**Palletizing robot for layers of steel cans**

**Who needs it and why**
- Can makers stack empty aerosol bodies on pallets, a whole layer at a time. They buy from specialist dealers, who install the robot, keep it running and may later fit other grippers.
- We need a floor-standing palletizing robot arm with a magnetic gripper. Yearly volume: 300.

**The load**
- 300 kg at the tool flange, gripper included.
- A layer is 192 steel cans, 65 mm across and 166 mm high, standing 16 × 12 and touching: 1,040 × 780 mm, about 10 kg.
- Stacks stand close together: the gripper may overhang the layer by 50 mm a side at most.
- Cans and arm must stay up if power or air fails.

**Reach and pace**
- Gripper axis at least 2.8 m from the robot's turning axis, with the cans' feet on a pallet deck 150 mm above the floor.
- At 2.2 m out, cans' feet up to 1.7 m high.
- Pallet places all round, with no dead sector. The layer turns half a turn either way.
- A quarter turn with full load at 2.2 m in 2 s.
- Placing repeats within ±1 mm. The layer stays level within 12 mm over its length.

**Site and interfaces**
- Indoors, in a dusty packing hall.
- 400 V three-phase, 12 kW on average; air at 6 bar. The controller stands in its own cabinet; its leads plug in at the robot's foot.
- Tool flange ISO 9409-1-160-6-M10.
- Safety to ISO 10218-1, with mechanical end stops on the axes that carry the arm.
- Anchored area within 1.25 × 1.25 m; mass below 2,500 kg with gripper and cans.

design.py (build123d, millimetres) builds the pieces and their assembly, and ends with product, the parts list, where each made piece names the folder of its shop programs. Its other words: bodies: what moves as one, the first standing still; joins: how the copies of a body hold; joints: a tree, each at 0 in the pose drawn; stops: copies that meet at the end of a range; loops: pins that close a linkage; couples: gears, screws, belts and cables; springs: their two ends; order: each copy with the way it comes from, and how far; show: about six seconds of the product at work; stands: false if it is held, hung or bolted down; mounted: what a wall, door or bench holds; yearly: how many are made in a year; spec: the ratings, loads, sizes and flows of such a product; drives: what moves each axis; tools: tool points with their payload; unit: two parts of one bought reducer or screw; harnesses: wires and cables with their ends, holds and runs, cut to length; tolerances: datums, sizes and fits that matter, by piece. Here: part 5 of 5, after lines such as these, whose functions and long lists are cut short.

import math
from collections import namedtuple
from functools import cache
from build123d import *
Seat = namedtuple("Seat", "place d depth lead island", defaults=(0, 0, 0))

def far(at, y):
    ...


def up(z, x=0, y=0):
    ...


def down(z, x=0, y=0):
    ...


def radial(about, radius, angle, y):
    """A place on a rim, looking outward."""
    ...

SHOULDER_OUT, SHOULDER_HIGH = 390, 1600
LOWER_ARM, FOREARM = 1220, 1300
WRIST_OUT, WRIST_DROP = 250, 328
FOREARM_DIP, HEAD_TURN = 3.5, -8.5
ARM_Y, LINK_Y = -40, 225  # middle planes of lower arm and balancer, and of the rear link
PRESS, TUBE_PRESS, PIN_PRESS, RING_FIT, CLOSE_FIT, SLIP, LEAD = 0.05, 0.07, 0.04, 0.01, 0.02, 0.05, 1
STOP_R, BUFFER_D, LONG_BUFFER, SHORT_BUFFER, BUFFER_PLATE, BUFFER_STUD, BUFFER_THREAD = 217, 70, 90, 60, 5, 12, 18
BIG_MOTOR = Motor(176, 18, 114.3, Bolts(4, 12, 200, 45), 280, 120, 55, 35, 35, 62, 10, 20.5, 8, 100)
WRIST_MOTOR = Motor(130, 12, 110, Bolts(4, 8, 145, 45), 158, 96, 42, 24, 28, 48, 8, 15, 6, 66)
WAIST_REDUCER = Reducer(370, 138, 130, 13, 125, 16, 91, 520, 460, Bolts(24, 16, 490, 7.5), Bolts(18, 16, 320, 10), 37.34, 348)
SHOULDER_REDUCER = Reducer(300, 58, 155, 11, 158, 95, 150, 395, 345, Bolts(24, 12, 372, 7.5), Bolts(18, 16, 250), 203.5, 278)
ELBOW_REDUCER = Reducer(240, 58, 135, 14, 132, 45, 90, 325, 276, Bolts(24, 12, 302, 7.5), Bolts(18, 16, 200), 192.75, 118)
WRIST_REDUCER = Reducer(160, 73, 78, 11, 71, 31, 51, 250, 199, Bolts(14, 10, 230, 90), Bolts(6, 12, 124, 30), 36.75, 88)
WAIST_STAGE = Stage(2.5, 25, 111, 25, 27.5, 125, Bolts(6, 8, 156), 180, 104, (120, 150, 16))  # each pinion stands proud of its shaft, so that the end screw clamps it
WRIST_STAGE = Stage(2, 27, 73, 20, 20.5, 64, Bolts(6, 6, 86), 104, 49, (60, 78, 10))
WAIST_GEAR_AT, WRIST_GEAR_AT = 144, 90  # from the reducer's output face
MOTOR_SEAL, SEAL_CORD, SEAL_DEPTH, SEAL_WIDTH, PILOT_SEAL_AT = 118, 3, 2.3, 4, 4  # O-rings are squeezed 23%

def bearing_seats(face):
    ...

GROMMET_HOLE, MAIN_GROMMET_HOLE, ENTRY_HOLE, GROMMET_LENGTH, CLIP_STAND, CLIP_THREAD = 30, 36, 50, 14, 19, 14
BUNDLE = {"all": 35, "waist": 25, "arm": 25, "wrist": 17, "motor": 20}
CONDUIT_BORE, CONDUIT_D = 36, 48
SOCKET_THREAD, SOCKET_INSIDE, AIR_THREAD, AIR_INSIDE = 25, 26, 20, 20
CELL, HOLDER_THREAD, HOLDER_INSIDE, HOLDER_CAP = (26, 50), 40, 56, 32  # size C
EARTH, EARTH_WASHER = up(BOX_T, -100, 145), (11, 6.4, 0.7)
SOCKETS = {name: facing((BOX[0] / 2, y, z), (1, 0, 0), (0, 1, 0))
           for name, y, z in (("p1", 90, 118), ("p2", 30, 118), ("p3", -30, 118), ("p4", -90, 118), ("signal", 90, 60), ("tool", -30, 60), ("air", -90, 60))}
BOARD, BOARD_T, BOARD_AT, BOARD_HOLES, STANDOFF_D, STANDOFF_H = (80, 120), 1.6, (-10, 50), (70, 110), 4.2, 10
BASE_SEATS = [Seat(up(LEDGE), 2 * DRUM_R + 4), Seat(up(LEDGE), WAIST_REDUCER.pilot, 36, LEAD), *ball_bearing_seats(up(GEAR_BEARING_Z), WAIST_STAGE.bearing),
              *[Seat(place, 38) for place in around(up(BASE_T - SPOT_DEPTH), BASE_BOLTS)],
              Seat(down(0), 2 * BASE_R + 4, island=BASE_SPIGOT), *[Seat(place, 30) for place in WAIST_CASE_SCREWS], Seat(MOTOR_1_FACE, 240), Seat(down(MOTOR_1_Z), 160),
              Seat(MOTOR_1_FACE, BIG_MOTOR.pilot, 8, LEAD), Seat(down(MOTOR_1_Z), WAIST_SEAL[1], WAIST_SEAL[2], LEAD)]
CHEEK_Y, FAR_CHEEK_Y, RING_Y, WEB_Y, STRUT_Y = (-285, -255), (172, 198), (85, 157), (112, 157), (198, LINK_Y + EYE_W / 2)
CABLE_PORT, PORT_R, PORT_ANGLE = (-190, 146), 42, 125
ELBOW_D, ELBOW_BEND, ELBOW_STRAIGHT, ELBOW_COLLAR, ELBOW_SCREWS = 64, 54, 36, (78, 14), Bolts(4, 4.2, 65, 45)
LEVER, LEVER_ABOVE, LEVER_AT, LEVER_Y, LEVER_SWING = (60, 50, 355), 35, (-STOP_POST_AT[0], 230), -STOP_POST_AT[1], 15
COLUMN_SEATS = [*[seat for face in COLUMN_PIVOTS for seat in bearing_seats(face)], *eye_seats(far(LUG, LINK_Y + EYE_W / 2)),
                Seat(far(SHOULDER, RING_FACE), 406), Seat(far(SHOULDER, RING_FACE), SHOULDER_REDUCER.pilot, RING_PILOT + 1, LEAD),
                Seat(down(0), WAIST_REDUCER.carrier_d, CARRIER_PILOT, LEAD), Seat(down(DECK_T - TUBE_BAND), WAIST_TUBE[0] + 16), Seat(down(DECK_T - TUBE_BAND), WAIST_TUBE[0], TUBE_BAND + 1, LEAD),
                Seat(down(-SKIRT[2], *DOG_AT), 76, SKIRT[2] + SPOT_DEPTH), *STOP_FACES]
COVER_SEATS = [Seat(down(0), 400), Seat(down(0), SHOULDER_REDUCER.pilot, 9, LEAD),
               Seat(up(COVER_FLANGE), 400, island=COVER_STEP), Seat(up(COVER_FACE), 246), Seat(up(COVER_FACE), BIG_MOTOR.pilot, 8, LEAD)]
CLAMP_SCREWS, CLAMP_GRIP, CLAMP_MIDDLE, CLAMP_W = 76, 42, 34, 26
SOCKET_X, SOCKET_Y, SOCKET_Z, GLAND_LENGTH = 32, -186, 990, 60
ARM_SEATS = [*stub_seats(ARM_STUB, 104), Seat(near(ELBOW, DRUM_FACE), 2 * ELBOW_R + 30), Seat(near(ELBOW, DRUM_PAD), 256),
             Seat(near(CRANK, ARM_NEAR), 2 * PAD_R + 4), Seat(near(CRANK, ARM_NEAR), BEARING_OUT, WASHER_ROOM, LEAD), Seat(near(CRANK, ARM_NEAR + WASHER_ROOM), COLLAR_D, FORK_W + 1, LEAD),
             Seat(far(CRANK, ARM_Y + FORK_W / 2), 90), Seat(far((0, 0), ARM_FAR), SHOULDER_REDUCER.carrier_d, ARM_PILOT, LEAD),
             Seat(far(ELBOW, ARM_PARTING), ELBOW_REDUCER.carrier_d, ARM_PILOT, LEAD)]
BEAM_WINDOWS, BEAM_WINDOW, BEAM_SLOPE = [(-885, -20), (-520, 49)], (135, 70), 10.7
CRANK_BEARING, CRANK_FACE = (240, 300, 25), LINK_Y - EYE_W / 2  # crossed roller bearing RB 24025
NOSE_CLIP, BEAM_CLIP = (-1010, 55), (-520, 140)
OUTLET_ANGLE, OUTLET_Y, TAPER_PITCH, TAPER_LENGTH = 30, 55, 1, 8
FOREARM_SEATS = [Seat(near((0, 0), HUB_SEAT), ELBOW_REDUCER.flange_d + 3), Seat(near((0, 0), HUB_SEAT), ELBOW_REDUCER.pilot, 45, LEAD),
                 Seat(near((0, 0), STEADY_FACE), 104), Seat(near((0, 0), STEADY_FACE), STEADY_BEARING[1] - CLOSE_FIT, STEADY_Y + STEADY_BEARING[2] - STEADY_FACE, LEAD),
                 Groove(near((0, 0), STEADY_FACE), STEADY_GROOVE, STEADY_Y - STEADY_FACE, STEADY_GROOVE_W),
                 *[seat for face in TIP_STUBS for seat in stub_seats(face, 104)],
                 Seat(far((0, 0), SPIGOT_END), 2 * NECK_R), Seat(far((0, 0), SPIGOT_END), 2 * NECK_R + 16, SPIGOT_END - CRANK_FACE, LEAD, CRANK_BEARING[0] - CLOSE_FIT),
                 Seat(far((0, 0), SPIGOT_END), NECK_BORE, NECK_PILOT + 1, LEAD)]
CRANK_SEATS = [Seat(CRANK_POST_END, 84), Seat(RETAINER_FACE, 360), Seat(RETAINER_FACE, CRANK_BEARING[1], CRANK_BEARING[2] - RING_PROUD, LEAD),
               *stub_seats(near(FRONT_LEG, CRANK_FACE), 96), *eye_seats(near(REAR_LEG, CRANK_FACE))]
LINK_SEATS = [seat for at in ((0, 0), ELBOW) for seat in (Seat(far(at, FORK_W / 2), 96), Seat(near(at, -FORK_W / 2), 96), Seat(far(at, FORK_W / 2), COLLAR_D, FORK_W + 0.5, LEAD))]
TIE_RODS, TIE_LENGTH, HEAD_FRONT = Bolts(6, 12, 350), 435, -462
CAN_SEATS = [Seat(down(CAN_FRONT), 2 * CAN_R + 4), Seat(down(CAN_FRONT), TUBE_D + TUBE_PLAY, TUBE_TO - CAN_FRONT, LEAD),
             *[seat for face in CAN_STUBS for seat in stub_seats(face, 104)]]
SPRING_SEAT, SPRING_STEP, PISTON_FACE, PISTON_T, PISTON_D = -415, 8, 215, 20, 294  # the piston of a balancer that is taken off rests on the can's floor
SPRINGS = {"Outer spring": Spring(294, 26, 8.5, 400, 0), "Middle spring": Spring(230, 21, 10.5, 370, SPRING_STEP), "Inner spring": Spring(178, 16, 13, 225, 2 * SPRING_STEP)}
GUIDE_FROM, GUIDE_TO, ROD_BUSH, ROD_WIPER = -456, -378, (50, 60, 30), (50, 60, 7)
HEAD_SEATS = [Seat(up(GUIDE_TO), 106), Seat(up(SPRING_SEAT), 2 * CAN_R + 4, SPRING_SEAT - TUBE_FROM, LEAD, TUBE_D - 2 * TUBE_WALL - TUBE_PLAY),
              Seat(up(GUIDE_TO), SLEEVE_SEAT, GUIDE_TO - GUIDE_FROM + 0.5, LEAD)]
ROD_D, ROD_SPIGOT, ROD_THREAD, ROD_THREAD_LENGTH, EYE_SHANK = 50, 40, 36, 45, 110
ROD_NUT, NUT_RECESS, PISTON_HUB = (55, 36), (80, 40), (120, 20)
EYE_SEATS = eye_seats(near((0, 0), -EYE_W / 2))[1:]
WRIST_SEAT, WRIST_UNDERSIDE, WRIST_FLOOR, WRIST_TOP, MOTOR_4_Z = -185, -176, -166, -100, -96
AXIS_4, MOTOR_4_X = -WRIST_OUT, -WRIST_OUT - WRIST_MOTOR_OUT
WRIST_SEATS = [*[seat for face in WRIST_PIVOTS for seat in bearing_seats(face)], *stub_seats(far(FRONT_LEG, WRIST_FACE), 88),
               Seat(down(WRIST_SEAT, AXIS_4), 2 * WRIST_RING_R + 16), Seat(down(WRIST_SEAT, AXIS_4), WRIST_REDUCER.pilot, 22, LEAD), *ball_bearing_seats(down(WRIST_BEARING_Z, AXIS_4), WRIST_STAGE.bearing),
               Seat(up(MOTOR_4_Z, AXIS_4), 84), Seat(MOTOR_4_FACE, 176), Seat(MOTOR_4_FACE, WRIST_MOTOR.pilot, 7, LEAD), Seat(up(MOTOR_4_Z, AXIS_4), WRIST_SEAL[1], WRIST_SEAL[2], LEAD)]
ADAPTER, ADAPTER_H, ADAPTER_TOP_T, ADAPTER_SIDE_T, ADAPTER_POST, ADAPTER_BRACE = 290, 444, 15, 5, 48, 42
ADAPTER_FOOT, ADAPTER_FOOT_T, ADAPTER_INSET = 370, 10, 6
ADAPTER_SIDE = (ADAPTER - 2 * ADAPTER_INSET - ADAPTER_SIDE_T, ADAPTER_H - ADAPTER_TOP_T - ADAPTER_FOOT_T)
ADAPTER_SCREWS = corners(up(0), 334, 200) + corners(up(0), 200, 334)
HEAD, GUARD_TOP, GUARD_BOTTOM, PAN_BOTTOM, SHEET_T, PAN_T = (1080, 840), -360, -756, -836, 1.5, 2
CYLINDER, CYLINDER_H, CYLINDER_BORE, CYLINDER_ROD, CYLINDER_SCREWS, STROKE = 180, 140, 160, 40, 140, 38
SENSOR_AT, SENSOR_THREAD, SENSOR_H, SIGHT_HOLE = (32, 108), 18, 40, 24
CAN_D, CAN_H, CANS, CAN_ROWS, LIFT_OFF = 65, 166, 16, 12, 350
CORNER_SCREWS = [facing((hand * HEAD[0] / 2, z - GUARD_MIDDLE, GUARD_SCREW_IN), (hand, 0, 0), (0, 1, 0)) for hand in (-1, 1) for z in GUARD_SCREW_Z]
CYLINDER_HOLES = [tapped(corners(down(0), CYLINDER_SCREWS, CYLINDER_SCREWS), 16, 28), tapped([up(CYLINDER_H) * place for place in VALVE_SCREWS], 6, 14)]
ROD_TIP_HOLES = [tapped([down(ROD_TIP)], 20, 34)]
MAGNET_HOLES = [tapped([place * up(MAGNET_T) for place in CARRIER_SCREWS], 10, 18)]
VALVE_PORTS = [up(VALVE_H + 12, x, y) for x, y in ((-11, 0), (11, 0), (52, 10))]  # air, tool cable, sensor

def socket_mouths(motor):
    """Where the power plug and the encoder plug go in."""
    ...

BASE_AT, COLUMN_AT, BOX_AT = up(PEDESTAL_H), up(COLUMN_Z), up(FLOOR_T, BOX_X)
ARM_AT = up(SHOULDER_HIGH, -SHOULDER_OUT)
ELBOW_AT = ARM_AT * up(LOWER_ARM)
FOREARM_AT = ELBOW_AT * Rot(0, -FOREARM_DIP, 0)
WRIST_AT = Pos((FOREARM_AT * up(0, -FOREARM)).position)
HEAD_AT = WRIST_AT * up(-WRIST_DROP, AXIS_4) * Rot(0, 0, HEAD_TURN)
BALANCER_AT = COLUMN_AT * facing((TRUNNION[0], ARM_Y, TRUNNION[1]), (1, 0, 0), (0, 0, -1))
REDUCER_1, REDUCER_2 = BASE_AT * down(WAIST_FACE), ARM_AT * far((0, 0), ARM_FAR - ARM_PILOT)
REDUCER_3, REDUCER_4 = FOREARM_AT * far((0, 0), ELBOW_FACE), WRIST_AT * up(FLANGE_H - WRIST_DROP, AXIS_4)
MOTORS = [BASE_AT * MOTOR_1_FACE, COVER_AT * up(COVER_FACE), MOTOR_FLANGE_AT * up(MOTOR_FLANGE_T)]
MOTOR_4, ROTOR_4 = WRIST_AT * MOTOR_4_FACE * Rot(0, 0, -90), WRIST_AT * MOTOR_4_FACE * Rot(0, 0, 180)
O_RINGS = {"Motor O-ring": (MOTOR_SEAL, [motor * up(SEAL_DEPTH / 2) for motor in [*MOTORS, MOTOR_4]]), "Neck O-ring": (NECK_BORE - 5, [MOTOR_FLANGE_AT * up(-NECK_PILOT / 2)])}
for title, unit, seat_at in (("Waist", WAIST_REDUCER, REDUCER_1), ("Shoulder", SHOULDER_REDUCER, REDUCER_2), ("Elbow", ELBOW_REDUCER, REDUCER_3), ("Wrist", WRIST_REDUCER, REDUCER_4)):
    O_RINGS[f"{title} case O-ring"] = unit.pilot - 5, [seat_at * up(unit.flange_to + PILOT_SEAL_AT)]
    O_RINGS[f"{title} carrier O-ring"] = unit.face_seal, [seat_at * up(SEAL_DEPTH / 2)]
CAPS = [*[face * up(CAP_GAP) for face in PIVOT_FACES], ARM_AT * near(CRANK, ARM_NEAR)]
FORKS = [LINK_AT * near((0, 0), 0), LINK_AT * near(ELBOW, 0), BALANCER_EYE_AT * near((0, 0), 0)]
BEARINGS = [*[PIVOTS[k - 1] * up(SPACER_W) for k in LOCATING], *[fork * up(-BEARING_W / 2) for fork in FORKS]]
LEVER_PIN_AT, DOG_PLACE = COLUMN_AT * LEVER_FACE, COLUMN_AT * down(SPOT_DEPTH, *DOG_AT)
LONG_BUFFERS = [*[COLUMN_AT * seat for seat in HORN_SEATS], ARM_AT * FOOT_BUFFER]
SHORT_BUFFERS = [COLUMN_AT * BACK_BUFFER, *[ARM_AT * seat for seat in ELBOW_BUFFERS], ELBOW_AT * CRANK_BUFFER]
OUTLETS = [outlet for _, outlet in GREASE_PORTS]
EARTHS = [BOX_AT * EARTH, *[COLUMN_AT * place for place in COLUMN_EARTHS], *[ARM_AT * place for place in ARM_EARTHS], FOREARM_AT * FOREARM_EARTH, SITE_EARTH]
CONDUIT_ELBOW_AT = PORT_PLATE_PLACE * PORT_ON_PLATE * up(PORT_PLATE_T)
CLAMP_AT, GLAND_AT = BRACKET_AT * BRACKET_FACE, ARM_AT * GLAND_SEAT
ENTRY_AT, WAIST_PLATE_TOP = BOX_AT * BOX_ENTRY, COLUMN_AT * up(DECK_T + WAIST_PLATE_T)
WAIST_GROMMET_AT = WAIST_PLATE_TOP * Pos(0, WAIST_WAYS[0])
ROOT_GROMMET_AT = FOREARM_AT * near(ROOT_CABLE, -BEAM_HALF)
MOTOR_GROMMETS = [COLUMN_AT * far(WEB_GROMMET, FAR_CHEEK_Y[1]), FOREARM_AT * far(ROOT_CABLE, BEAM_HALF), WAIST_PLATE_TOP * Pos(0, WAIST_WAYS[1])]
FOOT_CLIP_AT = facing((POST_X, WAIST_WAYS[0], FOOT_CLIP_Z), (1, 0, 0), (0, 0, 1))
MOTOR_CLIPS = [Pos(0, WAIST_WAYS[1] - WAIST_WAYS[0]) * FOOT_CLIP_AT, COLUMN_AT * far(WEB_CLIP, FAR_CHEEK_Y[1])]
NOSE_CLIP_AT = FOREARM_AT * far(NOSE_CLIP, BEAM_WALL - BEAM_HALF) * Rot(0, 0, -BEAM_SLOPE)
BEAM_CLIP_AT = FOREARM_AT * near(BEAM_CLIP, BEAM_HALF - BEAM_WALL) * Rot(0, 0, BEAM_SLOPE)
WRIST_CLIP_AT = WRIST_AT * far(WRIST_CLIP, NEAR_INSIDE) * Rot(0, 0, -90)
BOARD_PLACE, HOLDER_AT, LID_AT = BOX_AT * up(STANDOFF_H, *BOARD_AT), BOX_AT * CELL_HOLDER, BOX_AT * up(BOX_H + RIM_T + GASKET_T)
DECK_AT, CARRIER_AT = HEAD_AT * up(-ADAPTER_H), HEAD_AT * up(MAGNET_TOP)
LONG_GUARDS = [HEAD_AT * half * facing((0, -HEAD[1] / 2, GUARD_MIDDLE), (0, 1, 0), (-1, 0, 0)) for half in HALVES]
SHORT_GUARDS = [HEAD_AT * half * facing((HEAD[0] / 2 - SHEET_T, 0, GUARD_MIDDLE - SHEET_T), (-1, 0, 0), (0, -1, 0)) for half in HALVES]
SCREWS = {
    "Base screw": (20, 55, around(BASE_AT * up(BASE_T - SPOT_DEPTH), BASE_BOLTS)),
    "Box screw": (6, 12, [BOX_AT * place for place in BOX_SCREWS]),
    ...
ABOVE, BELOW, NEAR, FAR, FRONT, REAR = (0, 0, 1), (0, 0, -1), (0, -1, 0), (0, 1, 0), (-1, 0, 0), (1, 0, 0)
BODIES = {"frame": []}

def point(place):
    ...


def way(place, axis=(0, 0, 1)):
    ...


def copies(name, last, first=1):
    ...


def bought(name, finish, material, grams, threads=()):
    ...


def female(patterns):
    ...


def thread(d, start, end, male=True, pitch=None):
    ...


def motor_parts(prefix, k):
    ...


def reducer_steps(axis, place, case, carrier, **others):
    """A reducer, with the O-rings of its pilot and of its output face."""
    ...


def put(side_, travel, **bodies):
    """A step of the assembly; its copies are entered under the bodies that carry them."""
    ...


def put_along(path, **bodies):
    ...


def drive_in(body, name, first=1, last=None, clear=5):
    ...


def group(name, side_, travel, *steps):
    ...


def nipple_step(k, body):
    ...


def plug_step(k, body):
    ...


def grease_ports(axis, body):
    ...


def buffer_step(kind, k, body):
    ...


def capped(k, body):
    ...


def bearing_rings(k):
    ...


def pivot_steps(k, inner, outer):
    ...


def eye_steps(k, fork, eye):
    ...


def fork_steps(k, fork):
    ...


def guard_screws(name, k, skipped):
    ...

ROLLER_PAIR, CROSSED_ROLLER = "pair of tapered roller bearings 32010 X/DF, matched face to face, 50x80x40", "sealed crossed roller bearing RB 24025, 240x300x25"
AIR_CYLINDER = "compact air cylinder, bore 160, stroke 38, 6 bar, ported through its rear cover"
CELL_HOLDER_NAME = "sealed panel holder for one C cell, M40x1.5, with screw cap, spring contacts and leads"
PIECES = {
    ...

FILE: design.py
    **{f"Needle bearing {ring_}": bought("needle roller bearing NKIS 50, 50x80x28", "steel", "steel", grams) for ring_, grams in (("inner", 185), ("outer", 335))},
    **{f"{axis} gear bearing {ring_}": bought(f"deep groove ball bearing {name}", "steel", "steel", grams)
       for axis, name, grams in (("Waist", "61824, 120x150x16", 290), ("Elbow", "6012, 60x95x18", 205), ("Wrist", "61812, 60x78x10", 52)) for ring_ in ("inner", "outer")},
    "Crank bearing inner": bought(CROSSED_ROLLER, "steel", "steel", 2200),
    "Crank bearing outer": bought(CROSSED_ROLLER, "steel", "steel", 2300),
    "Pivot lip seal": bought("radial shaft seal 60x72x7", "black rubber", "rubber NBR", 15),
    "Eye lip seal": bought("radial shaft seal 60x80x7", "black rubber", "rubber NBR", 22),
    "Waist lip seal": bought("radial shaft seal 100x120x12", "black rubber", "rubber NBR", 60),
    "Wrist lip seal": bought("radial shaft seal 45x58x7", "black rubber", "rubber NBR", 12),
    "Motor lip seal": bought("radial shaft seal 45x62x7", "black rubber", "rubber NBR", 16),
    "Wrist motor lip seal": bought("radial shaft seal 30x47x7", "black rubber", "rubber NBR", 11),
    **{name: {"bought": f"ORING {bore}x{SEAL_CORD}"} for name, (bore, _) in O_RINGS.items()},  # NBR
    "Circlip": {**bought("circlip DIN 472 80x2.5", "blackened steel", "spring steel", 22), "flexible": True},  # without its lugs
    "Elbow circlip": {**bought("circlip DIN 472 95x3", "blackened steel", "spring steel", 40), "flexible": True},  # at its mean width and without its lugs
    "Rod bush": bought("self-lubricating bronze bush 50x60x30", "bronze", "bronze", 220),
    "Rod wiper": bought("rod wiper 50x60x7", "black rubber", "rubber NBR", 10),
    "Eye shim": bought("shim ring DIN 988 63x80, 0.3 to 0.8 thick", "steel", "steel", 7),
    "Guide bush": bought("self-lubricating flanged bronze bush 25x32x25, with wide running play", "bronze", "bronze", 80),
    **{f"{kind} buffer{part}": bought(f"polyurethane buffer {BUFFER_D}x{length}, 55 Shore D, on a steel plate with stud M{BUFFER_STUD}", *words)
       for kind, length in (("Long", LONG_BUFFER), ("Short", SHORT_BUFFER))
       for part, words in (("", ("black rubber", "TPU", 4.5 * length)), (" plate", ("zinc steel", "steel", 165, thread(BUFFER_STUD, 0, -BUFFER_THREAD))))},
    "Piston nut": bought("self-locking nut DIN 980 M36x2, class 10", "zinc steel", "steel", 430, thread(ROD_THREAD, 0, ROD_NUT[1], male=False)),
    "Eye set screw": {"bought": "ISO4026 M8x16 with thread lock"},
    "Clamp nut": {"bought": "ISO4032 M8"},
    "Guard washer": {"bought": "ISO7089 M8"},
    "Pan stud": {"bought": "STUD M6x15", "finish": "stainless steel"},
    "Grease nipple": bought("grease nipple DIN 71412 A M8", "zinc steel", "steel", 7, thread(8, 0, -7)),
    "Screw plug": bought("screw plug DIN 908 M8 with seal", "blackened steel", "steel", 5, thread(8, 0, -7)),
    "Taper plug": bought("taper screw plug DIN 906 M8x1 with thread sealant", "blackened steel", "steel", 2, thread(8, 0, -TAPER_LENGTH, pitch=TAPER_PITCH)),
    "Pinion washer": bought("shaft end washer 9x45x3", "zinc steel", "steel", 36),
    "Wrist pinion washer": bought("shaft end washer 6.6x32x3", "zinc steel", "steel", 18),
    "Tie rod": {"bought": f"ROD M12x{TIE_LENGTH} with thread lock", "finish": "blackened steel"},  # grade 8.8
    "Tie nut": {"bought": "ISO4032 M12 with thread lock"},
    "Tool dowel": {"bought": "ISO2338 10x20"},
    "Base dowel": {"bought": "ISO2338 16x50"},
    "Dog dowel": {"bought": "ISO2338 8x24"},
    "Standoff": {"bought": f"STANDOFF M3x{STANDOFF_H}"},
    **{name: {"bought": f"ISO10642 {size} with thread lock", "finish": "blackened steel"} for name, size in (("Cap screw", "M6x20"), ("Waist gear screw", "M8x35"), ("Wrist gear screw", "M6x30"))},
    "Tapping screw": {"bought": "TAPPING 4.2x13"},
    "Sheet screw": {"bought": "TAPPING 4.2x9.5"},
    **{name: {"bought": f"ISO4762 M{size}x{length} with thread lock", "finish": "zinc steel" if name in ("Pin screw", "Guard screw", "Hanger screw") else "blackened steel"} for name, (size, length, _) in SCREWS.items()},
    "Earth screw": {"bought": "ISO4762 M6x12", "finish": "zinc steel"},

    "Panel socket": bought("M23 panel feed-through 630 V 28 A, IP67, M25x1.5, coded insert", "nickel", "brass", 110, thread(SOCKET_THREAD, 0, -10)),
    "Air bulkhead": bought("push-in bulkhead union for 8 mm hose", "nickel", "brass", 60, thread(AIR_THREAD, 0, -AIR_INSIDE, pitch=1.5)),
    "Cell holder": bought(CELL_HOLDER_NAME, "black plastic", "PA6", 45, thread(HOLDER_THREAD, 0, -12) + thread(HOLDER_CAP, 10, 0, male=False)),
    "Cell cap": bought(CELL_HOLDER_NAME, "black plastic", "PA6", 18, thread(HOLDER_CAP, 10, 2)),
    "Back-up cell": bought("lithium thionyl chloride cell ER26500, size C, 3.6 V, 8.5 Ah", "white plastic", "steel", 53),
    "Earth lock washer": bought("serrated lock washer DIN 6798 A 6.4", "zinc steel", "steel", 0.35),
    **{name: bought(f"lock nut M{d}x1.5", "nickel", "brass", grams, thread(d, 0, 5, male=False, pitch=1.5))
       for name, d, grams in (("Socket nut", SOCKET_THREAD, 12), ("Bulkhead nut", AIR_THREAD, 11), ("Holder nut", HOLDER_THREAD, 24))},
    "Box grommet": bought("split cable entry, IP65, with a sealing insert for each cable", "black rubber", "rubber NBR", 30),
    **{name: bought(f"slit clamping grommet for a {BUNDLE[size]} mm bundle", "black rubber", "rubber NBR", 12)
       for name, size in (("Waist grommet", "waist"), ("Elbow grommet", "arm"), ("Motor cable grommet", "motor"))},
    **{name: bought(f"rubber-lined cable clip {BUNDLE[size]} mm with M8 boss", "zinc steel", "steel", 45, thread(8, 0, CLIP_THREAD, male=False))
       for name, size in (("Foot cable clip", "waist"), ("Motor cable clip", "motor"), ("Cable clip", "wrist"))},
    "Conduit elbow": bought("flanged 90 degree conduit elbow NW 36", "black plastic", "PA6", 220),
    "Conduit clamp": bought("two-part conduit clamp NW 36", "black plastic", "PA6", 130),
    "Conduit gland": bought("conduit gland NW 36, M32, with strain relief", "black plastic", "PA6", 120, thread(32, 0, -18)),
    "Cylinder body": bought(AIR_CYLINDER, "aluminium", "aluminium", 7000, female(CYLINDER_HOLES)),
    "Cylinder rod": bought(AIR_CYLINDER, "chrome", "steel", 5500, female(ROD_TIP_HOLES)),
    "Cylinder valve": bought("5/2 solenoid valve 24 V 2 W on a sub-base, with swivel inlet and M12 sockets", "dark grey paint", "aluminium", 1500),
    "Can sensor": bought("laser proximity sensor M18 with background suppression, 24 V, 600 mm", "nickel", "brass", 70, thread(SENSOR_THREAD, 0, -25)),
    "Magnet plate": bought("stainless-clad ferrite magnet plate 1060x820x28 for can layers", "stainless steel", "steel", 80000, female(MAGNET_HOLES)),
    "Can layer": {**bought("192 empty tinplate aerosol bodies 65x166", "#d9d9e0 paint", "steel", 9600), "prop": True},
}

ORDER = [
    # Pedestal, MAG welded
    put(ABOVE, 10, frame="Floor plate-1"), put(ABOVE, 50, frame="Cable post-1"), put(ABOVE, 50, frame=copies("Pedestal leg", 4)), put(ABOVE, 50, frame=copies("Gusset", 8)),
    put(ABOVE, 50, frame="Top plate-1"), put(REAR, 20, frame="Foot cable clip-1"), drive_in("frame", "Clip screw", 1, 1),
    put(REAR, 20, frame="Motor cable clip-1"), drive_in("frame", "Clip screw", 4, 4),

    *group("connector box", REAR, 400,
           put(ABOVE, 10, frame="Connector box-1"), put(NEAR, 10, frame="Box side-1"), put(FAR, 10, frame="Box side-2"), put(ABOVE, 10, frame="Box rim-1"),
           put(BELOW, 12, frame=copies("Standoff", 4)), put(FRONT, 20, frame="Box grommet-1"),
           put(REAR, 60, frame=[*copies("Panel socket", 6), "Air bulkhead-1", "Cell holder-1"]), put(FRONT, 60, frame=[*copies("Socket nut", 6), "Bulkhead nut-1", "Holder nut-1"]),
           put(ABOVE, 160, frame="Encoder board-1"), drive_in("frame", "Board screw")),
    drive_in("frame", "Box screw"),
    # The base goes onto the pedestal; reducer 1 is built onto the upturned column, and both are lowered into the base
    put(ABOVE, 100, frame="Base-1"), put(ABOVE, 60, frame=copies("Base dowel", 2)), drive_in("frame", "Base screw"),
    *group("waist", ABOVE, 230,
           put(ABOVE, 10, column="Column-1"), put(BELOW, 50, column="Waist cable tube-1"), put(BELOW, 25, column="Dog dowel-1"), put(BELOW, 25, column="Zero dog-1"), drive_in("column", "Dog screw"),
           *group("reducer 1", BELOW, 230, *reducer_steps("Waist", REDUCER_1, "frame", "column", column=["Waist input bearing-1"], waist_gear="Waist input sleeve-1")),
           drive_in("column", "Waist carrier screw"),
           put(BELOW, 80, waist_gear="Waist centre gear-1"), put(BELOW, 40, waist_gear=copies("Waist gear screw", 6)),
           put(BELOW, 60, waist_gear="Waist gear bearing inner-1", frame="Waist gear bearing outer-1")),
    *[drive_in("frame", "Waist case screw", *span, clear=300) for span in ((1, 7), (8, 13), (14, 20))],
    put(BELOW, 30, frame="Waist lip seal-1"), *grease_ports(1, "frame"),
    *group("motor 1", BELOW, 100,
           put(BELOW, 10, frame=motor_parts("Motor", 1), waist_rotor="Motor rotor-1"), put(ABOVE, 70, frame="Motor lip seal-1"), put(ABOVE, 70, frame="Motor O-ring-1"),
           put(ABOVE, 35, waist_rotor="Waist pinion-1"), put(ABOVE, 10, waist_rotor="Pinion washer-1"), drive_in("waist_rotor", "Pinion screw")),
    drive_in("frame", "Motor screw", 1, 4, clear=300),
    put(ABOVE, 20, column="Waist cable plate-1"), drive_in("column", "Plate screw", 1, 2), put(ABOVE, 20, column=["Waist grommet-1", "Motor cable grommet-3"]),
    put(FAR, 20, column="Motor cable clip-2"), drive_in("column", "Web clip screw"), plug_step(3, "column"),
    put(FAR, 20, column="Motor cable grommet-1"), buffer_step("Short", 1, "column"), *eye_steps(1, "rear_link", "column"),
    *[buffer_step("Long", k, "column") for k in (1, 2)], put(FAR, 70, stop_lever="Stop lever-1"), put(FAR, 110, column="Stop pin-1"),
    # The balancer is closed in a press and pinned to the lower arm; a crane lowers both between the cheeks.
    # The shop's split collar on its rod holds it at length until the trunnions are in.
    *group("lower arm", ABOVE, 500,
           put(ABOVE, 10, lower_arm="Lower arm-1"), buffer_step("Long", 3, "lower_arm"), *[buffer_step("Short", k, "lower_arm") for k in (2, 3)],
           put(way(GLAND_AT), 25, lower_arm="Conduit gland-1"),
           *group("balancer", REAR, 200,
                  put(REAR, 10, balancer="Balancer can-1"), put(FRONT, 25, balancer=copies("Tie rod", 6)),
                  *group("piston", FRONT, 320, put(REAR, 10, balancer_rod="Balancer rod-1"), put(REAR, 70, balancer_rod="Balancer piston-1"), put(REAR, 45, balancer_rod="Piston nut-1")),
                  *[put(FRONT, 820, balancer=f"{name}-1") for name in reversed(SPRINGS)], put(FRONT, 580, balancer="Balancer tube-1"),
                  *group("balancer head", FRONT, 420, put(FRONT, 10, balancer="Balancer head-1"), put(REAR, 85, balancer="Guide sleeve-1"),
                         put(FRONT, 45, balancer="Rod bush-1"), put(FRONT, 15, balancer="Rod wiper-1"), put(REAR, 35, balancer="Rod bush-2")),
                  put(FRONT, 25, balancer=copies("Tie nut", 6)), put(FRONT, 50, balancer_rod="Balancer eye-1"), put(ABOVE, 25, balancer_rod="Eye set screw-1"),
                  *eye_steps(3, "lower_arm", "balancer_rod")),
           *fork_steps(3, "lower_arm"), *capped(8, "lower_arm"), plug_step(5, "lower_arm")),
    *group("reducer 2", FAR, 170, *reducer_steps("Shoulder", REDUCER_2, "column", "lower_arm")), drive_in("lower_arm", "Shoulder carrier screw"),
    put(FAR, 50, column="Shoulder cover-1"), drive_in("column", "Shoulder case screw"), *grease_ports(2, "column"),
    *group("motor 2", FAR, 150,
           put(FAR, 10, column=motor_parts("Motor", 2), shoulder_rotor="Motor rotor-2"), put(NEAR, 70, column="Motor lip seal-2"), put(NEAR, 70, column="Motor O-ring-2"),
           put(NEAR, 35, shoulder_rotor="Shoulder input gear-1"), drive_in("shoulder_rotor", "Input gear screw", 1, 1)),
    drive_in("column", "Motor screw", 5, 8),
    *pivot_steps(1, "lower_arm", "column"), *pivot_steps(2, "balancer", "column"), *pivot_steps(3, "balancer", "column"),
    # Axis 3
    *group("forearm", FAR, 200,
           put(FAR, 10, forearm="Forearm-1"), put(NEAR, 20, forearm="Elbow grommet-1"), put(FAR, 20, forearm="Motor cable grommet-2"),
           put_along([(0, 38, 0), (BEAM_WINDOWS[0][0] - NOSE_CLIP[0], 0, 0), (0, 0, -200)], forearm="Cable clip-1"), drive_in("forearm", "Clip screw", 2, 2),
           put_along([(0, -38, 0), (0, 0, -200)], forearm="Cable clip-3"), drive_in("forearm", "Clip screw", 3, 3), nipple_step(14, "forearm"), put(way(OUTLETS[2]), 12, forearm="Taper plug-1"),
           put(NEAR, 100, elbow_rotor="Elbow gear bearing inner-1", forearm="Elbow gear bearing outer-1"), put(NEAR, 20, forearm="Elbow circlip-1"),
           *group("reducer 3", NEAR, 170, *reducer_steps("Elbow", REDUCER_3, "forearm", "lower_arm")), drive_in("forearm", "Elbow case screw")),
    drive_in("lower_arm", "Elbow carrier screw"),
    *group("bell crank", FAR, 60,
           put(FAR, 10, bell_crank="Bell crank-1"), put(NEAR, 30, bell_crank="Crank bearing outer-1", forearm="Crank bearing inner-1"),
           put(NEAR, 10, bell_crank="Bearing retainer-1"), drive_in("bell_crank", "Retainer screw"), nipple_step(11, "bell_crank"), buffer_step("Short", 4, "bell_crank")),
    *group("motor flange", FAR, 50, put(FAR, 10, forearm="Elbow motor flange-1"), put(NEAR, 12, forearm="Neck O-ring-1")), drive_in("forearm", "Motor flange screw"),
    *group("motor 3", FAR, 280,
           put(FAR, 10, forearm=motor_parts("Motor", 3), elbow_rotor="Motor rotor-3"), put(NEAR, 70, forearm="Motor lip seal-3"), put(NEAR, 70, forearm="Motor O-ring-3"),
           put(NEAR, 35, elbow_rotor="Elbow input gear-1"), drive_in("elbow_rotor", "Input gear screw", 2, 2)),
    drive_in("forearm", "Motor screw", 9, 12),
    # The wrist is built on a bench
    *group("wrist", FRONT, 250,
           put(ABOVE, 10, wrist="Wrist-1"), put(ABOVE, 15, wrist="Wrist lip seal-1"), put(FAR, 10, wrist="Cable clip-2"), drive_in("wrist", "Wrist clip screw"),
           *grease_ports(4, "wrist"),
           *group("reducer 4", BELOW, 160,
                  *reducer_steps("Wrist", REDUCER_4, "wrist", "head", head=["Wrist input bearing-1"], wrist_gear="Wrist input sleeve-1"),
                  put(ABOVE, 15, wrist_gear="Wrist centre gear-1"), put(ABOVE, 35, wrist_gear=copies("Wrist gear screw", 6)),
                  put(ABOVE, 15, wrist_gear="Wrist gear bearing inner-1", wrist="Wrist gear bearing outer-1")),
           drive_in("wrist", "Wrist case screw"),
           *group("motor 4", ABOVE, 80,
                  put(ABOVE, 10, wrist=motor_parts("Wrist motor", 1), wrist_rotor="Wrist motor rotor-1"), put(BELOW, 55, wrist="Wrist motor lip seal-1"), put(BELOW, 55, wrist="Motor O-ring-4"),
                  put(BELOW, 30, wrist_rotor="Wrist pinion-1"), put(BELOW, 10, wrist_rotor="Wrist pinion washer-1"), drive_in("wrist_rotor", "Wrist pinion screw")),
           drive_in("wrist", "Wrist motor screw"),
           *group("flange", BELOW, 160, put(BELOW, 10, head="Tool flange-1"), put(ABOVE, 45, head="Wrist cable tube-1")),
           drive_in("head", "Flange screw")),
    *pivot_steps(4, "forearm", "wrist"), *pivot_steps(5, "forearm", "wrist"),
    # Levelling links
    *eye_steps(2, "rear_link", "bell_crank"), put(REAR, 250, rear_link="Rear link-1"), *fork_steps(1, "rear_link"), *fork_steps(2, "rear_link"),
    *group("front rod", ABOVE, 150, put(ABOVE, 10, front_rod="Rod tube-1"), *[put(way(CAPS[4 + k], FRONT), 20, front_rod=f"Rod eye-{k}") for k in (1, 2)]),
    *pivot_steps(6, "bell_crank", "front_rod"), *pivot_steps(7, "wrist", "front_rod"),
    # Head
    put(BELOW, 15, head="Tool dowel-1"),
    *group("adapter", BELOW, 30, put(ABOVE, 10, head="Adapter foot-1"), *[put(ABOVE, 430, head=name) for name in copies("Adapter side", 4)],
           put(ABOVE, 20, head="Adapter top-1"), put(ABOVE, 15, head="Centring ring-1")),
    drive_in("head", "Tool screw"),
    *group("head", BELOW, 300,
           put(ABOVE, 10, head="Head deck-1"), put(BELOW, 20, head=copies("Long beam", 2)), put(BELOW, 20, head=copies("Cross beam", 2)), put(BELOW, 100, head=copies("Beam tab", 8)),
           put(ABOVE, 30, head="Can sensor-1"),
           put(ABOVE, 360, head="Cylinder body-1", magnet="Cylinder rod-1"), drive_in("head", "Cylinder screw"), put(ABOVE, 10, head="Cylinder valve-1"), drive_in("head", "Valve screw"),
           *group("carrier", BELOW, 50, put(BELOW, 10, magnet="Magnet carrier-1"), put(ABOVE, 25, magnet=copies("Guide bush", 4))),
           drive_in("magnet", "Rod screw"), put(BELOW, 30, magnet="Magnet plate-1"), drive_in("magnet", "Magnet screw"),
           *[step for k, guard in enumerate(SHORT_GUARDS) for step in (put(way(guard, BELOW), 40, head=f"Short guard-{k + 1}"), *guard_screws("Guard screw", k, 0))],
           *[put(way(guard, BELOW), 40, head=f"Long guard-{k + 1}") for k, guard in enumerate(LONG_GUARDS)],
           *[put(way(LONG_GUARDS[k // 4] * CORNER_SCREWS[k % 4]), 16, head=copies("Sheet screw", k + 2, k + 1)) for k in range(0, 8, 2)],
           *group("pan", BELOW, 400, put(BELOW, 10, head="Stripper pan-1"), put(ABOVE, 30, head=copies("Pan hanger", 4)), put(BELOW, 20, head=copies("Pan stud", 4)), put(ABOVE, 20, head=copies("Guide rod", 4))),
           drive_in("head", "Guide screw"),
           *guard_screws("Hanger screw", 0, 8), *guard_screws("Hanger screw", 1, 8)),
    *[drive_in("head", "Adapter screw", k, k + 1, clear=100) for k in range(1, len(ADAPTER_SCREWS), 2)],
    # Harness and covers
    *[step for k, body in ((1, "frame"), (4, "lower_arm"), (5, "lower_arm"), (6, "forearm"), (7, "frame"))
      for step in (put(way(EARTHS[k - 1]), 10, **{body: f"Earth lock washer-{k}"}), drive_in(body, "Earth screw", k, k))],
    *[put_along([(0, 0, 45), (500, 0, 0)], column=f"{name}-{k}") for k in (2, 3) for name in ("Earth lock washer", "Earth screw")],  # from the rear, under the balancer
    *group("port", NEAR, 20, put(NEAR, 10, column="Port plate-1"), put(NEAR, 10, column="Conduit elbow-1"), put(FAR, 16, column=copies("Tapping screw", 4))),
    drive_in("column", "Plate screw", 3, 6), put(NEAR, 20, lower_arm="Conduit bracket-1"), drive_in("lower_arm", "Bracket screw"),
    put(NEAR, 20, lower_arm="Conduit clamp-1"), drive_in("lower_arm", "Clamp screw"), put(FAR, 12, lower_arm=copies("Clamp nut", 2)),
    put(NEAR, 20, lower_arm="Elbow cover-1"), drive_in("lower_arm", "Cover screw"), put(NEAR, 20, lower_arm="Gland guard-1"), drive_in("lower_arm", "Plate screw", 7, 10),
    put(ABOVE, 40, frame="Lid gasket-1"), put(ABOVE, 40, frame="Connector lid-1"), drive_in("frame", "Lid screw"), put(REAR, 65, frame="Back-up cell-1"), put(REAR, 15, frame="Cell cap-1"),
    put(BELOW, 20, cans="Can layer-1"),
]

PIVOT_HOUSINGS = [*["Column-1"] * 3, *["Wrist-1"] * 2, *copies("Rod eye", 2)]
FORK_MEMBERS = [("Rear link-1", "Column-1"), ("Rear link-1", "Bell crank-1"), ("Lower arm-1", "Balancer eye-1")]
WELDS = [*[(leg, plate) for leg in copies("Pedestal leg", 4) for plate in ("Floor plate-1", "Top plate-1")], ("Cable post-1", "Floor plate-1"),
         *[(f"Gusset-{k + 1}", other) for k in range(8) for other in ("Floor plate-1", f"Pedestal leg-{(k - k // 4) % 4 + 1}")],
         *[(wall, other) for wall in copies("Box side", 2) for other in ("Connector box-1", "Box rim-1")], ("Box rim-1", "Connector box-1"),
         *[(eye, "Rod tube-1") for eye in copies("Rod eye", 2)],
         *[(f"Adapter side-{k + 1}", other) for k in range(4) for other in ("Adapter top-1", "Adapter foot-1", f"Adapter side-{(k + 1) % 4 + 1}")],
         *[(beam, other) for beam in copies("Long beam", 2) for other in ("Head deck-1", *copies("Cross beam", 2))],
         *[(f"Beam tab-{k + 1}", f"{'Long' if k < 4 else 'Cross'} beam-{(1, 2, 2, 1)[k % 4]}") for k in range(8)],
         *[(hanger, "Stripper pan-1") for hanger in copies("Pan hanger", 4)]]  # MAG fillet welds; TIG on the pan, and all round the box
BONDED = [(f"{kind} buffer-{k}", f"{kind} buffer plate-{k}") for kind, places in (("Long", LONG_BUFFERS), ("Short", SHORT_BUFFERS)) for k in range(1, len(places) + 1)]  # by their maker
# Grommets are squeezed into their holes, standoffs and studs are clinched, and the dowels are tight by their m6 alone
PRESSED = [*[pair_ for k, outer in enumerate(PIVOT_HOUSINGS, 1) for pair_ in (*zip(bearing_rings(k), (f"Stub pin-{k}", outer)), (f"Pivot lip seal-{k}", outer))],
           *[pair_ for k, (fork, eye) in enumerate(FORK_MEMBERS, 1)
             for pair_ in ((f"Fork pin-{k}", fork), (f"Pivot bearing inner-{k + 4}", f"Fork pin-{k}"), (f"Pivot bearing outer-{k + 4}", eye),
                           (f"Pivot lip seal-{k + 7}", eye), (f"Eye lip seal-{k}", eye))],
           *[(f"{axis} gear bearing inner-1", f"{axis} centre gear-1") for axis in ("Waist", "Wrist")], ("Elbow gear bearing outer-1", "Forearm-1"),
           ("Stop pin-1", "Column-1"), ("Dog dowel-1", "Column-1"), *[(dowel, "Base-1") for dowel in copies("Base dowel", 2)],
           ("Waist cable tube-1", "Column-1"), ("Wrist cable tube-1", "Tool flange-1"),
           ("Waist lip seal-1", "Base-1"), ("Wrist lip seal-1", "Wrist-1"), ("Tool dowel-1", "Tool flange-1"),
           *zip(copies("Motor lip seal", 3), copies("Motor case", 3)), ("Wrist motor lip seal-1", "Wrist motor case-1"),
           ("Guide sleeve-1", "Balancer head-1"), *[(name, "Guide sleeve-1") for name in (*copies("Rod bush", 2), "Rod wiper-1")],
           *[(bush, "Magnet carrier-1") for bush in copies("Guide bush", 4)], *[(stud, "Stripper pan-1") for stud in copies("Pan stud", 4)],
           *[(standoff, "Connector box-1") for standoff in copies("Standoff", 4)], ("Box grommet-1", "Connector box-1"), ("Waist grommet-1", "Waist cable plate-1"),
           ("Motor cable grommet-1", "Column-1"), ("Motor cable grommet-2", "Forearm-1"), ("Motor cable grommet-3", "Waist cable plate-1"), ("Elbow grommet-1", "Forearm-1")]


def hinge(name, on, moves, place, axis=NEAR, **more):
    return {"name": name, "type": "hinge", "on": on, "moves": moves, "at": point(place), "axis": list(axis), **more}


# The pivots of links and balancer, and the balancer's stroke of 297, have no range of their own: the loops set it
JOINTS = [
    # Axes 1 to 3 have buffered stops just beyond their ranges; axis 4 turns one and a half times, and only the controller ends its travel
    hinge("waist", "frame", "column", REDUCER_1, ABOVE, range=[-180, 180]),
    hinge("stop lever", "column", "stop lever", LEVER_PIN_AT * up(LEVER[1] / 2), range=[-LEVER_SWING, LEVER_SWING], holds_by="load"),
    hinge("waist gear", "frame", "waist gear", REDUCER_1 * up(WAIST_GEAR_AT), ABOVE),
    hinge("waist rotor", "frame", "waist rotor", MOTORS[0], ABOVE),
    # The controller keeps the forearm between 20 degrees above level and 125 below, so axes 2 and 3 reach their ends in turn
    hinge("shoulder", "column", "lower arm", REDUCER_2, range=[-44, 100], after={"elbow": 21}),
    hinge("shoulder rotor", "column", "shoulder rotor", MOTORS[1]),
    hinge("elbow", "lower arm", "forearm", REDUCER_3, range=[-74, 62], after={"shoulder": 52}),
    hinge("elbow rotor", "forearm", "elbow rotor", MOTORS[2]),
    hinge("wrist pivot", "forearm", "wrist", WRIST_AT),
    hinge("flange", "wrist", "head", REDUCER_4, ABOVE, range=[-270 - HEAD_TURN, 270 - HEAD_TURN]),
    hinge("wrist gear", "wrist", "wrist gear", REDUCER_4 * up(WRIST_GEAR_AT), ABOVE),
    hinge("wrist rotor", "wrist", "wrist rotor", MOTOR_4, ABOVE),
    hinge("bell crank", "forearm", "bell crank", ELBOW_AT * up(0, 0, LINK_Y)),
    hinge("rear link", "column", "rear link", FORKS[0]),
    hinge("front rod", "bell crank", "front rod", BEARINGS[2]),
    hinge("balancer swing", "column", "balancer", BALANCER_AT),
    {"name": "balancer stroke", "type": "slide", "on": "balancer", "moves": "balancer rod", "at": point(BALANCER_AT * up(GUIDE_TO)), "axis": list(FRONT)},
    {"name": "magnet lift", "type": "slide", "on": "head", "moves": "magnet", "at": point(DECK_AT), "axis": list(ABOVE), "range": [0, STROKE]},
    {"name": "layer", "type": "slide", "on": "head", "moves": "cans", "at": point(HEAD_AT * up(PAN_BOTTOM)), "axis": list(BELOW), "range": [0, LIFT_OFF], "loose": True},
]


def bored(seats, position, upright=None):
    """Each bore that fits is held to H7 on its size as drawn, and to its place; the upright bores of a gear stage may have a closer zone."""
    return {"general": "ISO 2768-mK", "features": [{"at": point(seat.place * up(-min(seat.depth / 2, 15))), "d": seat.d, "size": "H7", "position": upright if upright and way(seat.place)[2] else position}
                                                   for seat in seats if isinstance(seat, Seat) and seat.lead and not seat.island]}


# Gear centres hold 0.06 and 0.08, which keeps the backlash open. The links' centres hold 0.1 to 0.2, by their length:
# where the parallelograms are flattest, their root sum square tilts the head by 0.13 degrees
GEAR_POSITIONS, POSITIONS = {"Base": 0.06, "Wrist": 0.08}, {"Column": 0.15, "Rear link": 0.15, "Lower arm": 0.2, "Forearm": 0.2}
TOLERANCES = {name: bored(seats, POSITIONS.get(name, 0.1), GEAR_POSITIONS.get(name)) for name, seats in (
    ("Base", BASE_SEATS), ("Column", COLUMN_SEATS), ("Shoulder cover", COVER_SEATS), ("Lower arm", ARM_SEATS), ("Forearm", FOREARM_SEATS), ("Bell crank", CRANK_SEATS),
    ("Rear link", LINK_SEATS), ("Wrist", WRIST_SEATS), ("Balancer can", CAN_SEATS[2:]), ("Balancer head", HEAD_SEATS), ("Balancer eye", EYE_SEATS), ("Rod eye", bearing_seats(up(0))))}
TOLERANCES["together"] = [["Base", "Top plate"]]
TOLERANCES["Forearm"]["features"].append({"at": point(far((0, 0), CRANK_FACE + CRANK_BEARING[2] / 2)), "d": CRANK_BEARING[0] - CLOSE_FIT, "size": [-0.03, 0.02]})


def reach(out, height):
    """Axes 2 and 3 for a wrist pivot that stands so far out from axis 2, with the cans so high above the floor."""
    rise = height + CAN_H - PAN_BOTTOM + WRIST_DROP - SHOULDER_HIGH
    span = math.hypot(out, rise)
    lean = math.atan2(out, rise) - math.acos((LOWER_ARM ** 2 + span ** 2 - FOREARM ** 2) / (2 * LOWER_ARM * span))
    dip = math.asin((LOWER_ARM * math.cos(lean) - rise) / FOREARM)
    return {"shoulder": round(math.degrees(lean), 1), "elbow": round(math.degrees(dip - lean) - FOREARM_DIP, 1)}


# Electrics. The controller stands in a cabinet of its own; its leads end at the sockets of the connector box.
#   400 V three-phase, 15 kVA on average: isolator, filter and rectifier feed four servo amplifiers.
#     Motors 1 to 3: 1.85 N m/A, 23 A at most without end (65 A peak), 360 V induced at the elbow's 3,210 rpm; sockets p1 to p3, 4x4+2x0.75 screened.
#     Motor 4: 1.45 N m/A, 5.5 A (22 A peak), 280 V at 3,150 rpm; socket p4, 6x0.75 screened.
#     Each motor is earthed by its own cable, and the wrist by motor 4. The site's conductor is screwed to the floor plate;
#     from the box on, one wire bridges each of axes 1 to 3, with a screw of its own at each end.
#   24 V brake rail, 5 A: one relay output for each brake (1.2 A; motor 4, 0.7 A), on two cores of its motor's cable.
#   5 V encoder rail, 0.7 A: signal socket, fuse on the encoder board, three twisted pairs to each encoder, which answers its amplifier on RS-485.
#     The screens run through from encoder to signal socket, and the board's standoffs bond them to the box.
#     A 3.6 V cell in the box's wall keeps the turn counters at 3.3 V: 0.4 mA for all four while the robot is off, for two years. It is changed with the power on.
#   24 V tool rail, 0.5 A: tool socket, 4x0.34 to the valve (an output of the controller) and on to the can sensor (an input). Air, 6 bar: hose 8x6.
#   Stop buttons, gates and light curtains open two monitored channels in the cabinet, which take the torque off all four amplifiers
#     and drop the brake rail. The magnets are permanent, so the head keeps its load without power or air.
FEED_NETS = ["+5V_IN", "GND", *[f"SD{axis}{pole}" for axis in range(1, 5) for pole in "AB"], "SCREEN"]
FEED_COLOURS = ["red", "black", *["white", "blue"] * 4, "grey"]
POWER = [*[("4x4+2x0.75", 13, amps, 1.2) for amps in (19, 22, 16.5)], ("6x0.75", 8.1, 5.5, 0.7)]  # cable, its diameter, amps at the rated torque and of the brake
BOX_TAILS = {"p1": 285, "p2": 270, "p3": 270, "p4": 285, "j1": 165, "j2": 170, "j3": 180, "j4": 190, "tool": 265, "air": 345}
TOOL_CORES = [("+24V", "brown", 0.1), ("VALVE", "white", 0.1), ("0V", "blue", 0.2), ("CANS", "black", 0.02)]


def encoder_nets(axis):
    return ["+5V", "GND", f"SD{axis}A", f"SD{axis}B", "VBAT", "GND", "SCREEN"]


def plug(on, by, place, **more):
    return {"on": on, "by": by, "at": point(place), "out": way(place), **more}


def earth_ring(k, angle):
    place = EARTHS[k - 1] * up(EARTH_WASHER[2]) * Rot(0, 0, angle)
    return {"on": f"Earth screw-{k}", "by": "ring M6", "at": point(place), "out": way(place, REAR), "row": way(place)}


def hold(by, place, along=ABOVE):
    return {"by": by, "at": point(place), "along": way(place, along)}


def grommet(by, place):
    return hold(by, place * up(2 - GROMMET_LENGTH / 2))


def clip(by, place, size):
    return hold(by, place * up(CLIP_STAND + BUNDLE[size] / 2), REAR)


def led(place, *points):
    return [point(place * Pos(*at)) for at in points]


def cable(kind, d, start, end, cores):
    return {"kind": kind, "d": d, "from": start, "to": end, "cores": [[core[0], str(pin), str(pin), *core[1:]] for pin, core in enumerate(cores, 1) if core]}


def axis_ends(axis):
    prefix, copy, motor, at, size, leaving = ("Motor", axis, BIG_MOTOR, MOTORS[axis - 1], "M23 6", BELOW) if axis < 4 else ("Wrist motor", 1, WRIST_MOTOR, MOTOR_4, "M17 6", ABOVE)
    power, encoder = socket_mouths(motor)
    exit_ = way(at, ABOVE if axis == 1 else leaving)
    return {f"p{axis}": plug(f"Panel socket-{axis}", "M23 6", BOX_AT * SOCKETS[f"p{axis}"] * down(-SOCKET_INSIDE), keyed=f"insert coding {axis}"),
            f"j{axis}": {"board": "Encoder board-1", "ref": f"J{axis + 1}", "keyed": f"label E{axis}"},
            f"m{axis}": plug(f"{prefix} case-{copy}", size, at * power, exit=exit_, fitted_in_place=True),
            f"e{axis}": plug(f"{prefix} encoder cap-{copy}", "M12 8", at * encoder, exit=exit_)}


def axis_cables(axis):
    kind, d, amps, brake = POWER[axis - 1]
    u, v, w = [(f"{phase}{axis}", colour, amps) for phase, colour in zip("UVW", ("brown", "black", "grey"))]
    power = [u, v, ("PE", "green-yellow", 0), (f"BRAKE{axis}", "red 0.75 mm2", brake), (f"BRAKE{axis}_0V", "blue 0.75 mm2", brake), w]
    signal = zip(encoder_nets(axis), ("red", "black", "white", "blue", "pink", "brown", "grey"), (0.12, 0.12, 0.02, 0.02, 0.0001, 0.0001, 0))  # the last is the screen's drain wire
    return [cable(f"{kind} screened robot cable", d, f"p{axis}", f"m{axis}", power), cable("3x2x0.25 screened robot cable", 6, f"j{axis}", f"e{axis}", signal)]


VALVE_ENDS = [DECK_AT * up(CYLINDER_H) * port for port in VALVE_PORTS]
BRACE_TIE = HEAD_AT * radial((-ADAPTER_SIDE_T / 2, -ADAPTER_TOP_T - ADAPTER_SIDE[1] / 2), 80, 114, ADAPTER / 2 - ADAPTER_INSET - ADAPTER_SIDE_T - 4)
HARNESSES = [
    {"name": "Arm", "after": "Conduit clamp-1",
     "ends": {**{name: end for axis in range(1, 5) for name, end in axis_ends(axis).items()},
              "tool": plug("Panel socket-6", "M23 12", BOX_AT * SOCKETS["tool"] * down(-SOCKET_INSIDE), keyed="insert coding 2"),
              "air": plug("Air bulkhead-1", "fitting", BOX_AT * SOCKETS["air"] * down(-AIR_INSIDE)),
              **{f"earth{k}": earth_ring(k, angle) for k, angle in enumerate((270, 300, 60, 0, 180, 20), 1)},
              "inlet": plug("Cylinder valve-1", "fitting", VALVE_ENDS[0]), "valve": plug("Cylinder valve-1", "M12 4", VALVE_ENDS[1], keyed="female, on the valve's pins")},
     "holds": {"entry": grommet("Box grommet-1", ENTRY_AT), "foot": clip("Foot cable clip-1", FOOT_CLIP_AT, "waist"), "waist": grommet("Waist grommet-1", WAIST_GROMMET_AT),
               "foot2": clip("Motor cable clip-1", MOTOR_CLIPS[0], "motor"), "waist2": grommet("Motor cable grommet-3", MOTOR_GROMMETS[2]),
               "cheek": grommet("Motor cable grommet-1", MOTOR_GROMMETS[0]), "web": clip("Motor cable clip-2", MOTOR_CLIPS[1], "motor"),
               "brace": {"tie": "Adapter side-3", "at": point(BRACE_TIE), "along": way(BRACE_TIE)},
               "port": hold("Conduit elbow-1", CONDUIT_ELBOW_AT * up(ELBOW_BEND, ELBOW_BEND + ELBOW_STRAIGHT / 2), REAR),
               "clamp": hold("Conduit clamp-1", CLAMP_AT * up(CLAMP_MIDDLE), FAR), "gland": hold("Conduit gland-1", GLAND_AT * up(GLAND_LENGTH / 2)),
               "root": grommet("Elbow grommet-1", ROOT_GROMMET_AT), "neck": grommet("Motor cable grommet-2", MOTOR_GROMMETS[1]),
               "beam": clip("Cable clip-3", BEAM_CLIP_AT, "wrist"), "nose": clip("Cable clip-1", NOSE_CLIP_AT, "wrist"), "wrist": clip("Cable clip-2", WRIST_CLIP_AT, "wrist")},
     "runs": [*[[name, length, "entry"] for name, length in BOX_TAILS.items()],
              ["earth1", 195, "entry"], ["waist", 140, "earth2"], ["waist", 145, "earth3"], ["neck", 110, "earth6"],
              *[["gland", length, *led(ELBOW_AT, (28, -186, -170), (x, -150, -125)), name] for name, length, x in (("earth4", 235, -20), ("earth5", 235, 40))],
              ["entry", 860, *led(up(0), (62, 0, 190), (170, -8, 400), (295, -16, 640)), "m1"],
              ["entry", 790, *led(up(0), (70, 12, 190), (170, 20, 380), (285, 26, 600)), "e1"],
              {"via": ["entry", 215, "foot"], "cover": "ties"},
              ["foot", 1150, "waist"], {"via": ["entry", 215, "foot2"], "cover": "ties"}, ["foot2", 1150, "waist2"],  # both twist along axis 1
              ["waist2", 230, "cheek"],
              {"via": ["cheek", 370, *led(COLUMN_AT, (30, 268, 210), (15, 255, 310)), "web"], "cover": "ties"},
              ["web", 365, *led(COLUMN_AT, (-250, 310, 340)), "m2"],
              ["web", 425, *led(COLUMN_AT, (-245, 310, 370), (-262, 440, 376)), "e2"],
              {"via": ["waist", 500, *led(COLUMN_AT, (-70, -60, 130), (CABLE_PORT[0], CHEEK_Y[1], CABLE_PORT[1])), "port"], "cover": "ties"},
              {"via": ["port", 580, *led(ARM_AT, (10, -350, 50), (-15, -340, 160)), "clamp"], "cover": f"conduit {CONDUIT_BORE}"},  # bends across axis 2
              {"via": ["clamp", 612, "gland"], "cover": f"conduit {CONDUIT_BORE}"},
              {"via": ["gland", 540, *led(ELBOW_AT, (15, -195, 0), (0, -170, 155)), "root"], "cover": "ties"},  # bends across axis 3, inside the drum
              ["root", 130, "neck"],
              ["neck", 475, *led(FOREARM_AT, (0, 205, 106), (0, 265, 106)), "m3"],
              ["neck", 550, *led(FOREARM_AT, (0, 205, 106), (0, 265, 106), (-40, 420, 108)), "e3"],
              {"via": ["root", 605, *led(FOREARM_AT, (-60, 15, 222), (-200, 30, 205)), "beam"], "cover": "ties"},
              {"via": ["beam", 505, "nose"], "cover": "ties"},
              ["nose", 635, *led(WRIST_AT, (90, -30, -45), (0, -40, -110), (-85, -75, -140)), "wrist"],  # loops under the wrist pivot
              ["wrist", 370, *led(WRIST_AT, (-175, -95, 60), (-260, -105, 125)), "m4"],
              ["wrist", 640, *led(WRIST_AT, (-170, -85, 160), (-260, -90, 285), (-365, -95, 190)), "e4"],
              {"via": ["wrist", 1020, *led(WRIST_AT, (-150, -75, 90), (-200, -40, 150), (AXIS_4, 0, 60), (AXIS_4, 0, MOTOR_4_Z), (AXIS_4, 0, -WRIST_DROP)), "brace"], "cover": "braid"},  # twists along axis 4
              ["brace", 195, "inlet"], ["brace", 180, "valve"]],
     "wires": [["PE", f"earth{k}.1", f"earth{k + 1}.1", "4 mm2 green-yellow flex"] for k in (1, 3, 5)],
     "cables": [*[one for axis in range(1, 5) for one in axis_cables(axis)], cable("4x0.34 robot cable", 5.2, "tool", "valve", TOOL_CORES),
                {"kind": "PU hose 8x6", "d": 8, "from": "air", "to": "inlet"}]},
    {"name": "Encoder feed", "after": "Box screw-1",
     "ends": {"signal": plug("Panel socket-5", "M23 12", BOX_AT * SOCKETS["signal"] * down(-SOCKET_INSIDE), keyed="insert coding 1"), "feed": {"board": "Encoder board-1", "ref": "J1"}},
     "runs": [{"via": ["signal", 105, "feed"], "cover": "twisted"}],
     "wires": [[net, f"signal.{pin}", f"feed.{pin}", f"AWG24 {colour}", 0.5 if pin < 3 else 0.02] for pin, (net, colour) in enumerate(zip(FEED_NETS, FEED_COLOURS), 1)]},
    {"name": "Cell lead", "after": "Box screw-1",
     "ends": {"cell": plug("Cell holder-1", "lead", HOLDER_AT * down(-HOLDER_INSIDE)), "board": {"board": "Encoder board-1", "ref": "BT1"}},
     "runs": [{"via": ["cell", 125, "board"], "cover": "twisted"}],
     "wires": [[net, f"cell.{pin}", f"board.{pin}", f"AWG24 {colour}", 0.0004] for pin, net, colour in ((1, "CELL", "red"), (2, "GND", "black"))]},
    {"name": "Sensor lead", "after": "Valve screw-1",
     "ends": {"input": plug("Cylinder valve-1", "M12 4", VALVE_ENDS[2], keyed="male"),
              "sensor": plug("Can sensor-1", "M12 4", DECK_AT * up(SENSOR_H, *SENSOR_AT), keyed="female, labelled")},
     "runs": [["input", 235, "sensor"]],
     "cables": [cable("3x0.34 cable", 4.7, "input", "sensor", [core if core[0] != "VALVE" else None for core in TOOL_CORES])]},
]


product = {
    "name": "Four-axis palletizing robot arm with magnetic layer head",
    "yearly": 300,
    "pieces": PIECES,
    "bodies": BODIES,
    "joins": [*[[*pair_, "weld"] for pair_ in WELDS], *[[*pair_, "press"] for pair_ in PRESSED], *[[*pair_, "glue"] for pair_ in BONDED]],
    "joints": JOINTS,

    "loops": [{"between": ["rear link", "bell crank"], "at": point(FORKS[1]), "axis": list(NEAR)},
              {"between": ["front rod", "wrist"], "at": point(BEARINGS[3]), "axis": list(NEAR)},
              {"between": ["balancer rod", "lower arm"], "at": point(FORKS[2]), "axis": list(NEAR)}],
    "stops": [{"joint": "magnet lift", "at": at, "between": ["Cylinder rod-1", "Cylinder body-1"]} for at in (0, STROKE)]
             + [{"joint": "stop lever", "at": hand * LEVER_SWING, "between": ["Stop lever-1", f"Long buffer-{k}"]} for k, hand in ((1, -1), (2, 1))],
    "couples": [
        {"follows": "waist gear", "drive": "waist", "ratio": -WAIST_REDUCER.ratio, "between": ["Waist input sleeve-1", "Waist reducer carrier-1"], "unit": True},
        {"follows": "waist rotor", "drive": "waist gear", "ratio": -WAIST_STAGE.wheel / WAIST_STAGE.pinion, "between": ["Waist pinion-1", "Waist centre gear-1"]},
        {"follows": "shoulder rotor", "drive": "shoulder", "ratio": SHOULDER_REDUCER.ratio, "between": ["Shoulder input gear-1", "Shoulder reducer carrier-1"], "unit": True},
        {"follows": "elbow rotor", "drive": "elbow", "ratio": -ELBOW_REDUCER.ratio, "between": ["Elbow input gear-1", "Elbow reducer carrier-1"], "unit": True},
        {"follows": "wrist gear", "drive": "flange", "ratio": -WRIST_REDUCER.ratio, "between": ["Wrist input sleeve-1", "Wrist reducer carrier-1"], "unit": True},
        {"follows": "wrist rotor", "drive": "wrist gear", "ratio": -WRIST_STAGE.wheel / WRIST_STAGE.pinion, "between": ["Wrist pinion-1", "Wrist centre gear-1"]}],
    "springs": [{"copy": f"{name}-1", "from": ["balancer", point(BALANCER_AT * up(SPRING_SEAT + spring.step))], "to": ["balancer rod", point(BALANCER_AT * up(PISTON_FACE - spring.step))]}
                for name, spring in SPRINGS.items()],
    "drives": [
        {"joint": "waist", "by": ["Motor stator-1", "Motor rotor-1"], "rated": 4900, "peak": 12250, "speed": 85, "brake": True},
        # Weight and payload ask up to 13,700 N m; the balancer takes up to 8,200, and leaves 6,100 at most.
        {"joint": "shoulder", "by": ["Motor stator-2", "Motor rotor-2"], "rated": 6900, "peak": 17500, "speed": 90, "brake": True},
        # Rated for the reducer's life; weight and payload ask 4,870 N m with the forearm level, and the motor gives 5,350 without end at top speed
        {"joint": "elbow", "by": ["Motor stator-3", "Motor rotor-3"], "rated": 4900, "peak": 12250, "speed": 100, "brake": True},
        {"joint": "flange", "by": ["Wrist motor stator-1", "Wrist motor rotor-1"], "rated": 640, "peak": 2450, "speed": 190, "brake": True},
        {"joint": "magnet lift", "by": ["Cylinder body-1", "Cylinder rod-1"], "rated": 10000, "peak": 11300, "speed": 100}],
    "tools": [{"on": "Stripper pan-1", "at": point(HEAD_AT * up(PAN_BOTTOM)), "payload_kg": 86}],  # 300 kg at the flange, less the head that is drawn
    "harnesses": HARNESSES,
    "tolerances": TOLERANCES,
    "order": ORDER,
    "show": [{"move": reach(1300, 1700), "seconds": 0.8},
             {"move": {"waist": 90, "flange": -90, **reach(1500, 1400)}, "seconds": 1.5},
             {"move": reach(1900, 10 + LIFT_OFF), "seconds": 1.3},
             {"move": reach(1900, 10), "seconds": 0.9},
             {"move": {"magnet lift": STROKE}, "seconds": 0.5},
             {"move": {"layer": LIFT_OFF, **reach(1900, 10 + LIFT_OFF)}, "seconds": 1}],
    "stands": False,
    "mounted": ["Floor plate-1"],
    "spec": {"grams": 2050000, "volts": 400, "watts": 12000},
}
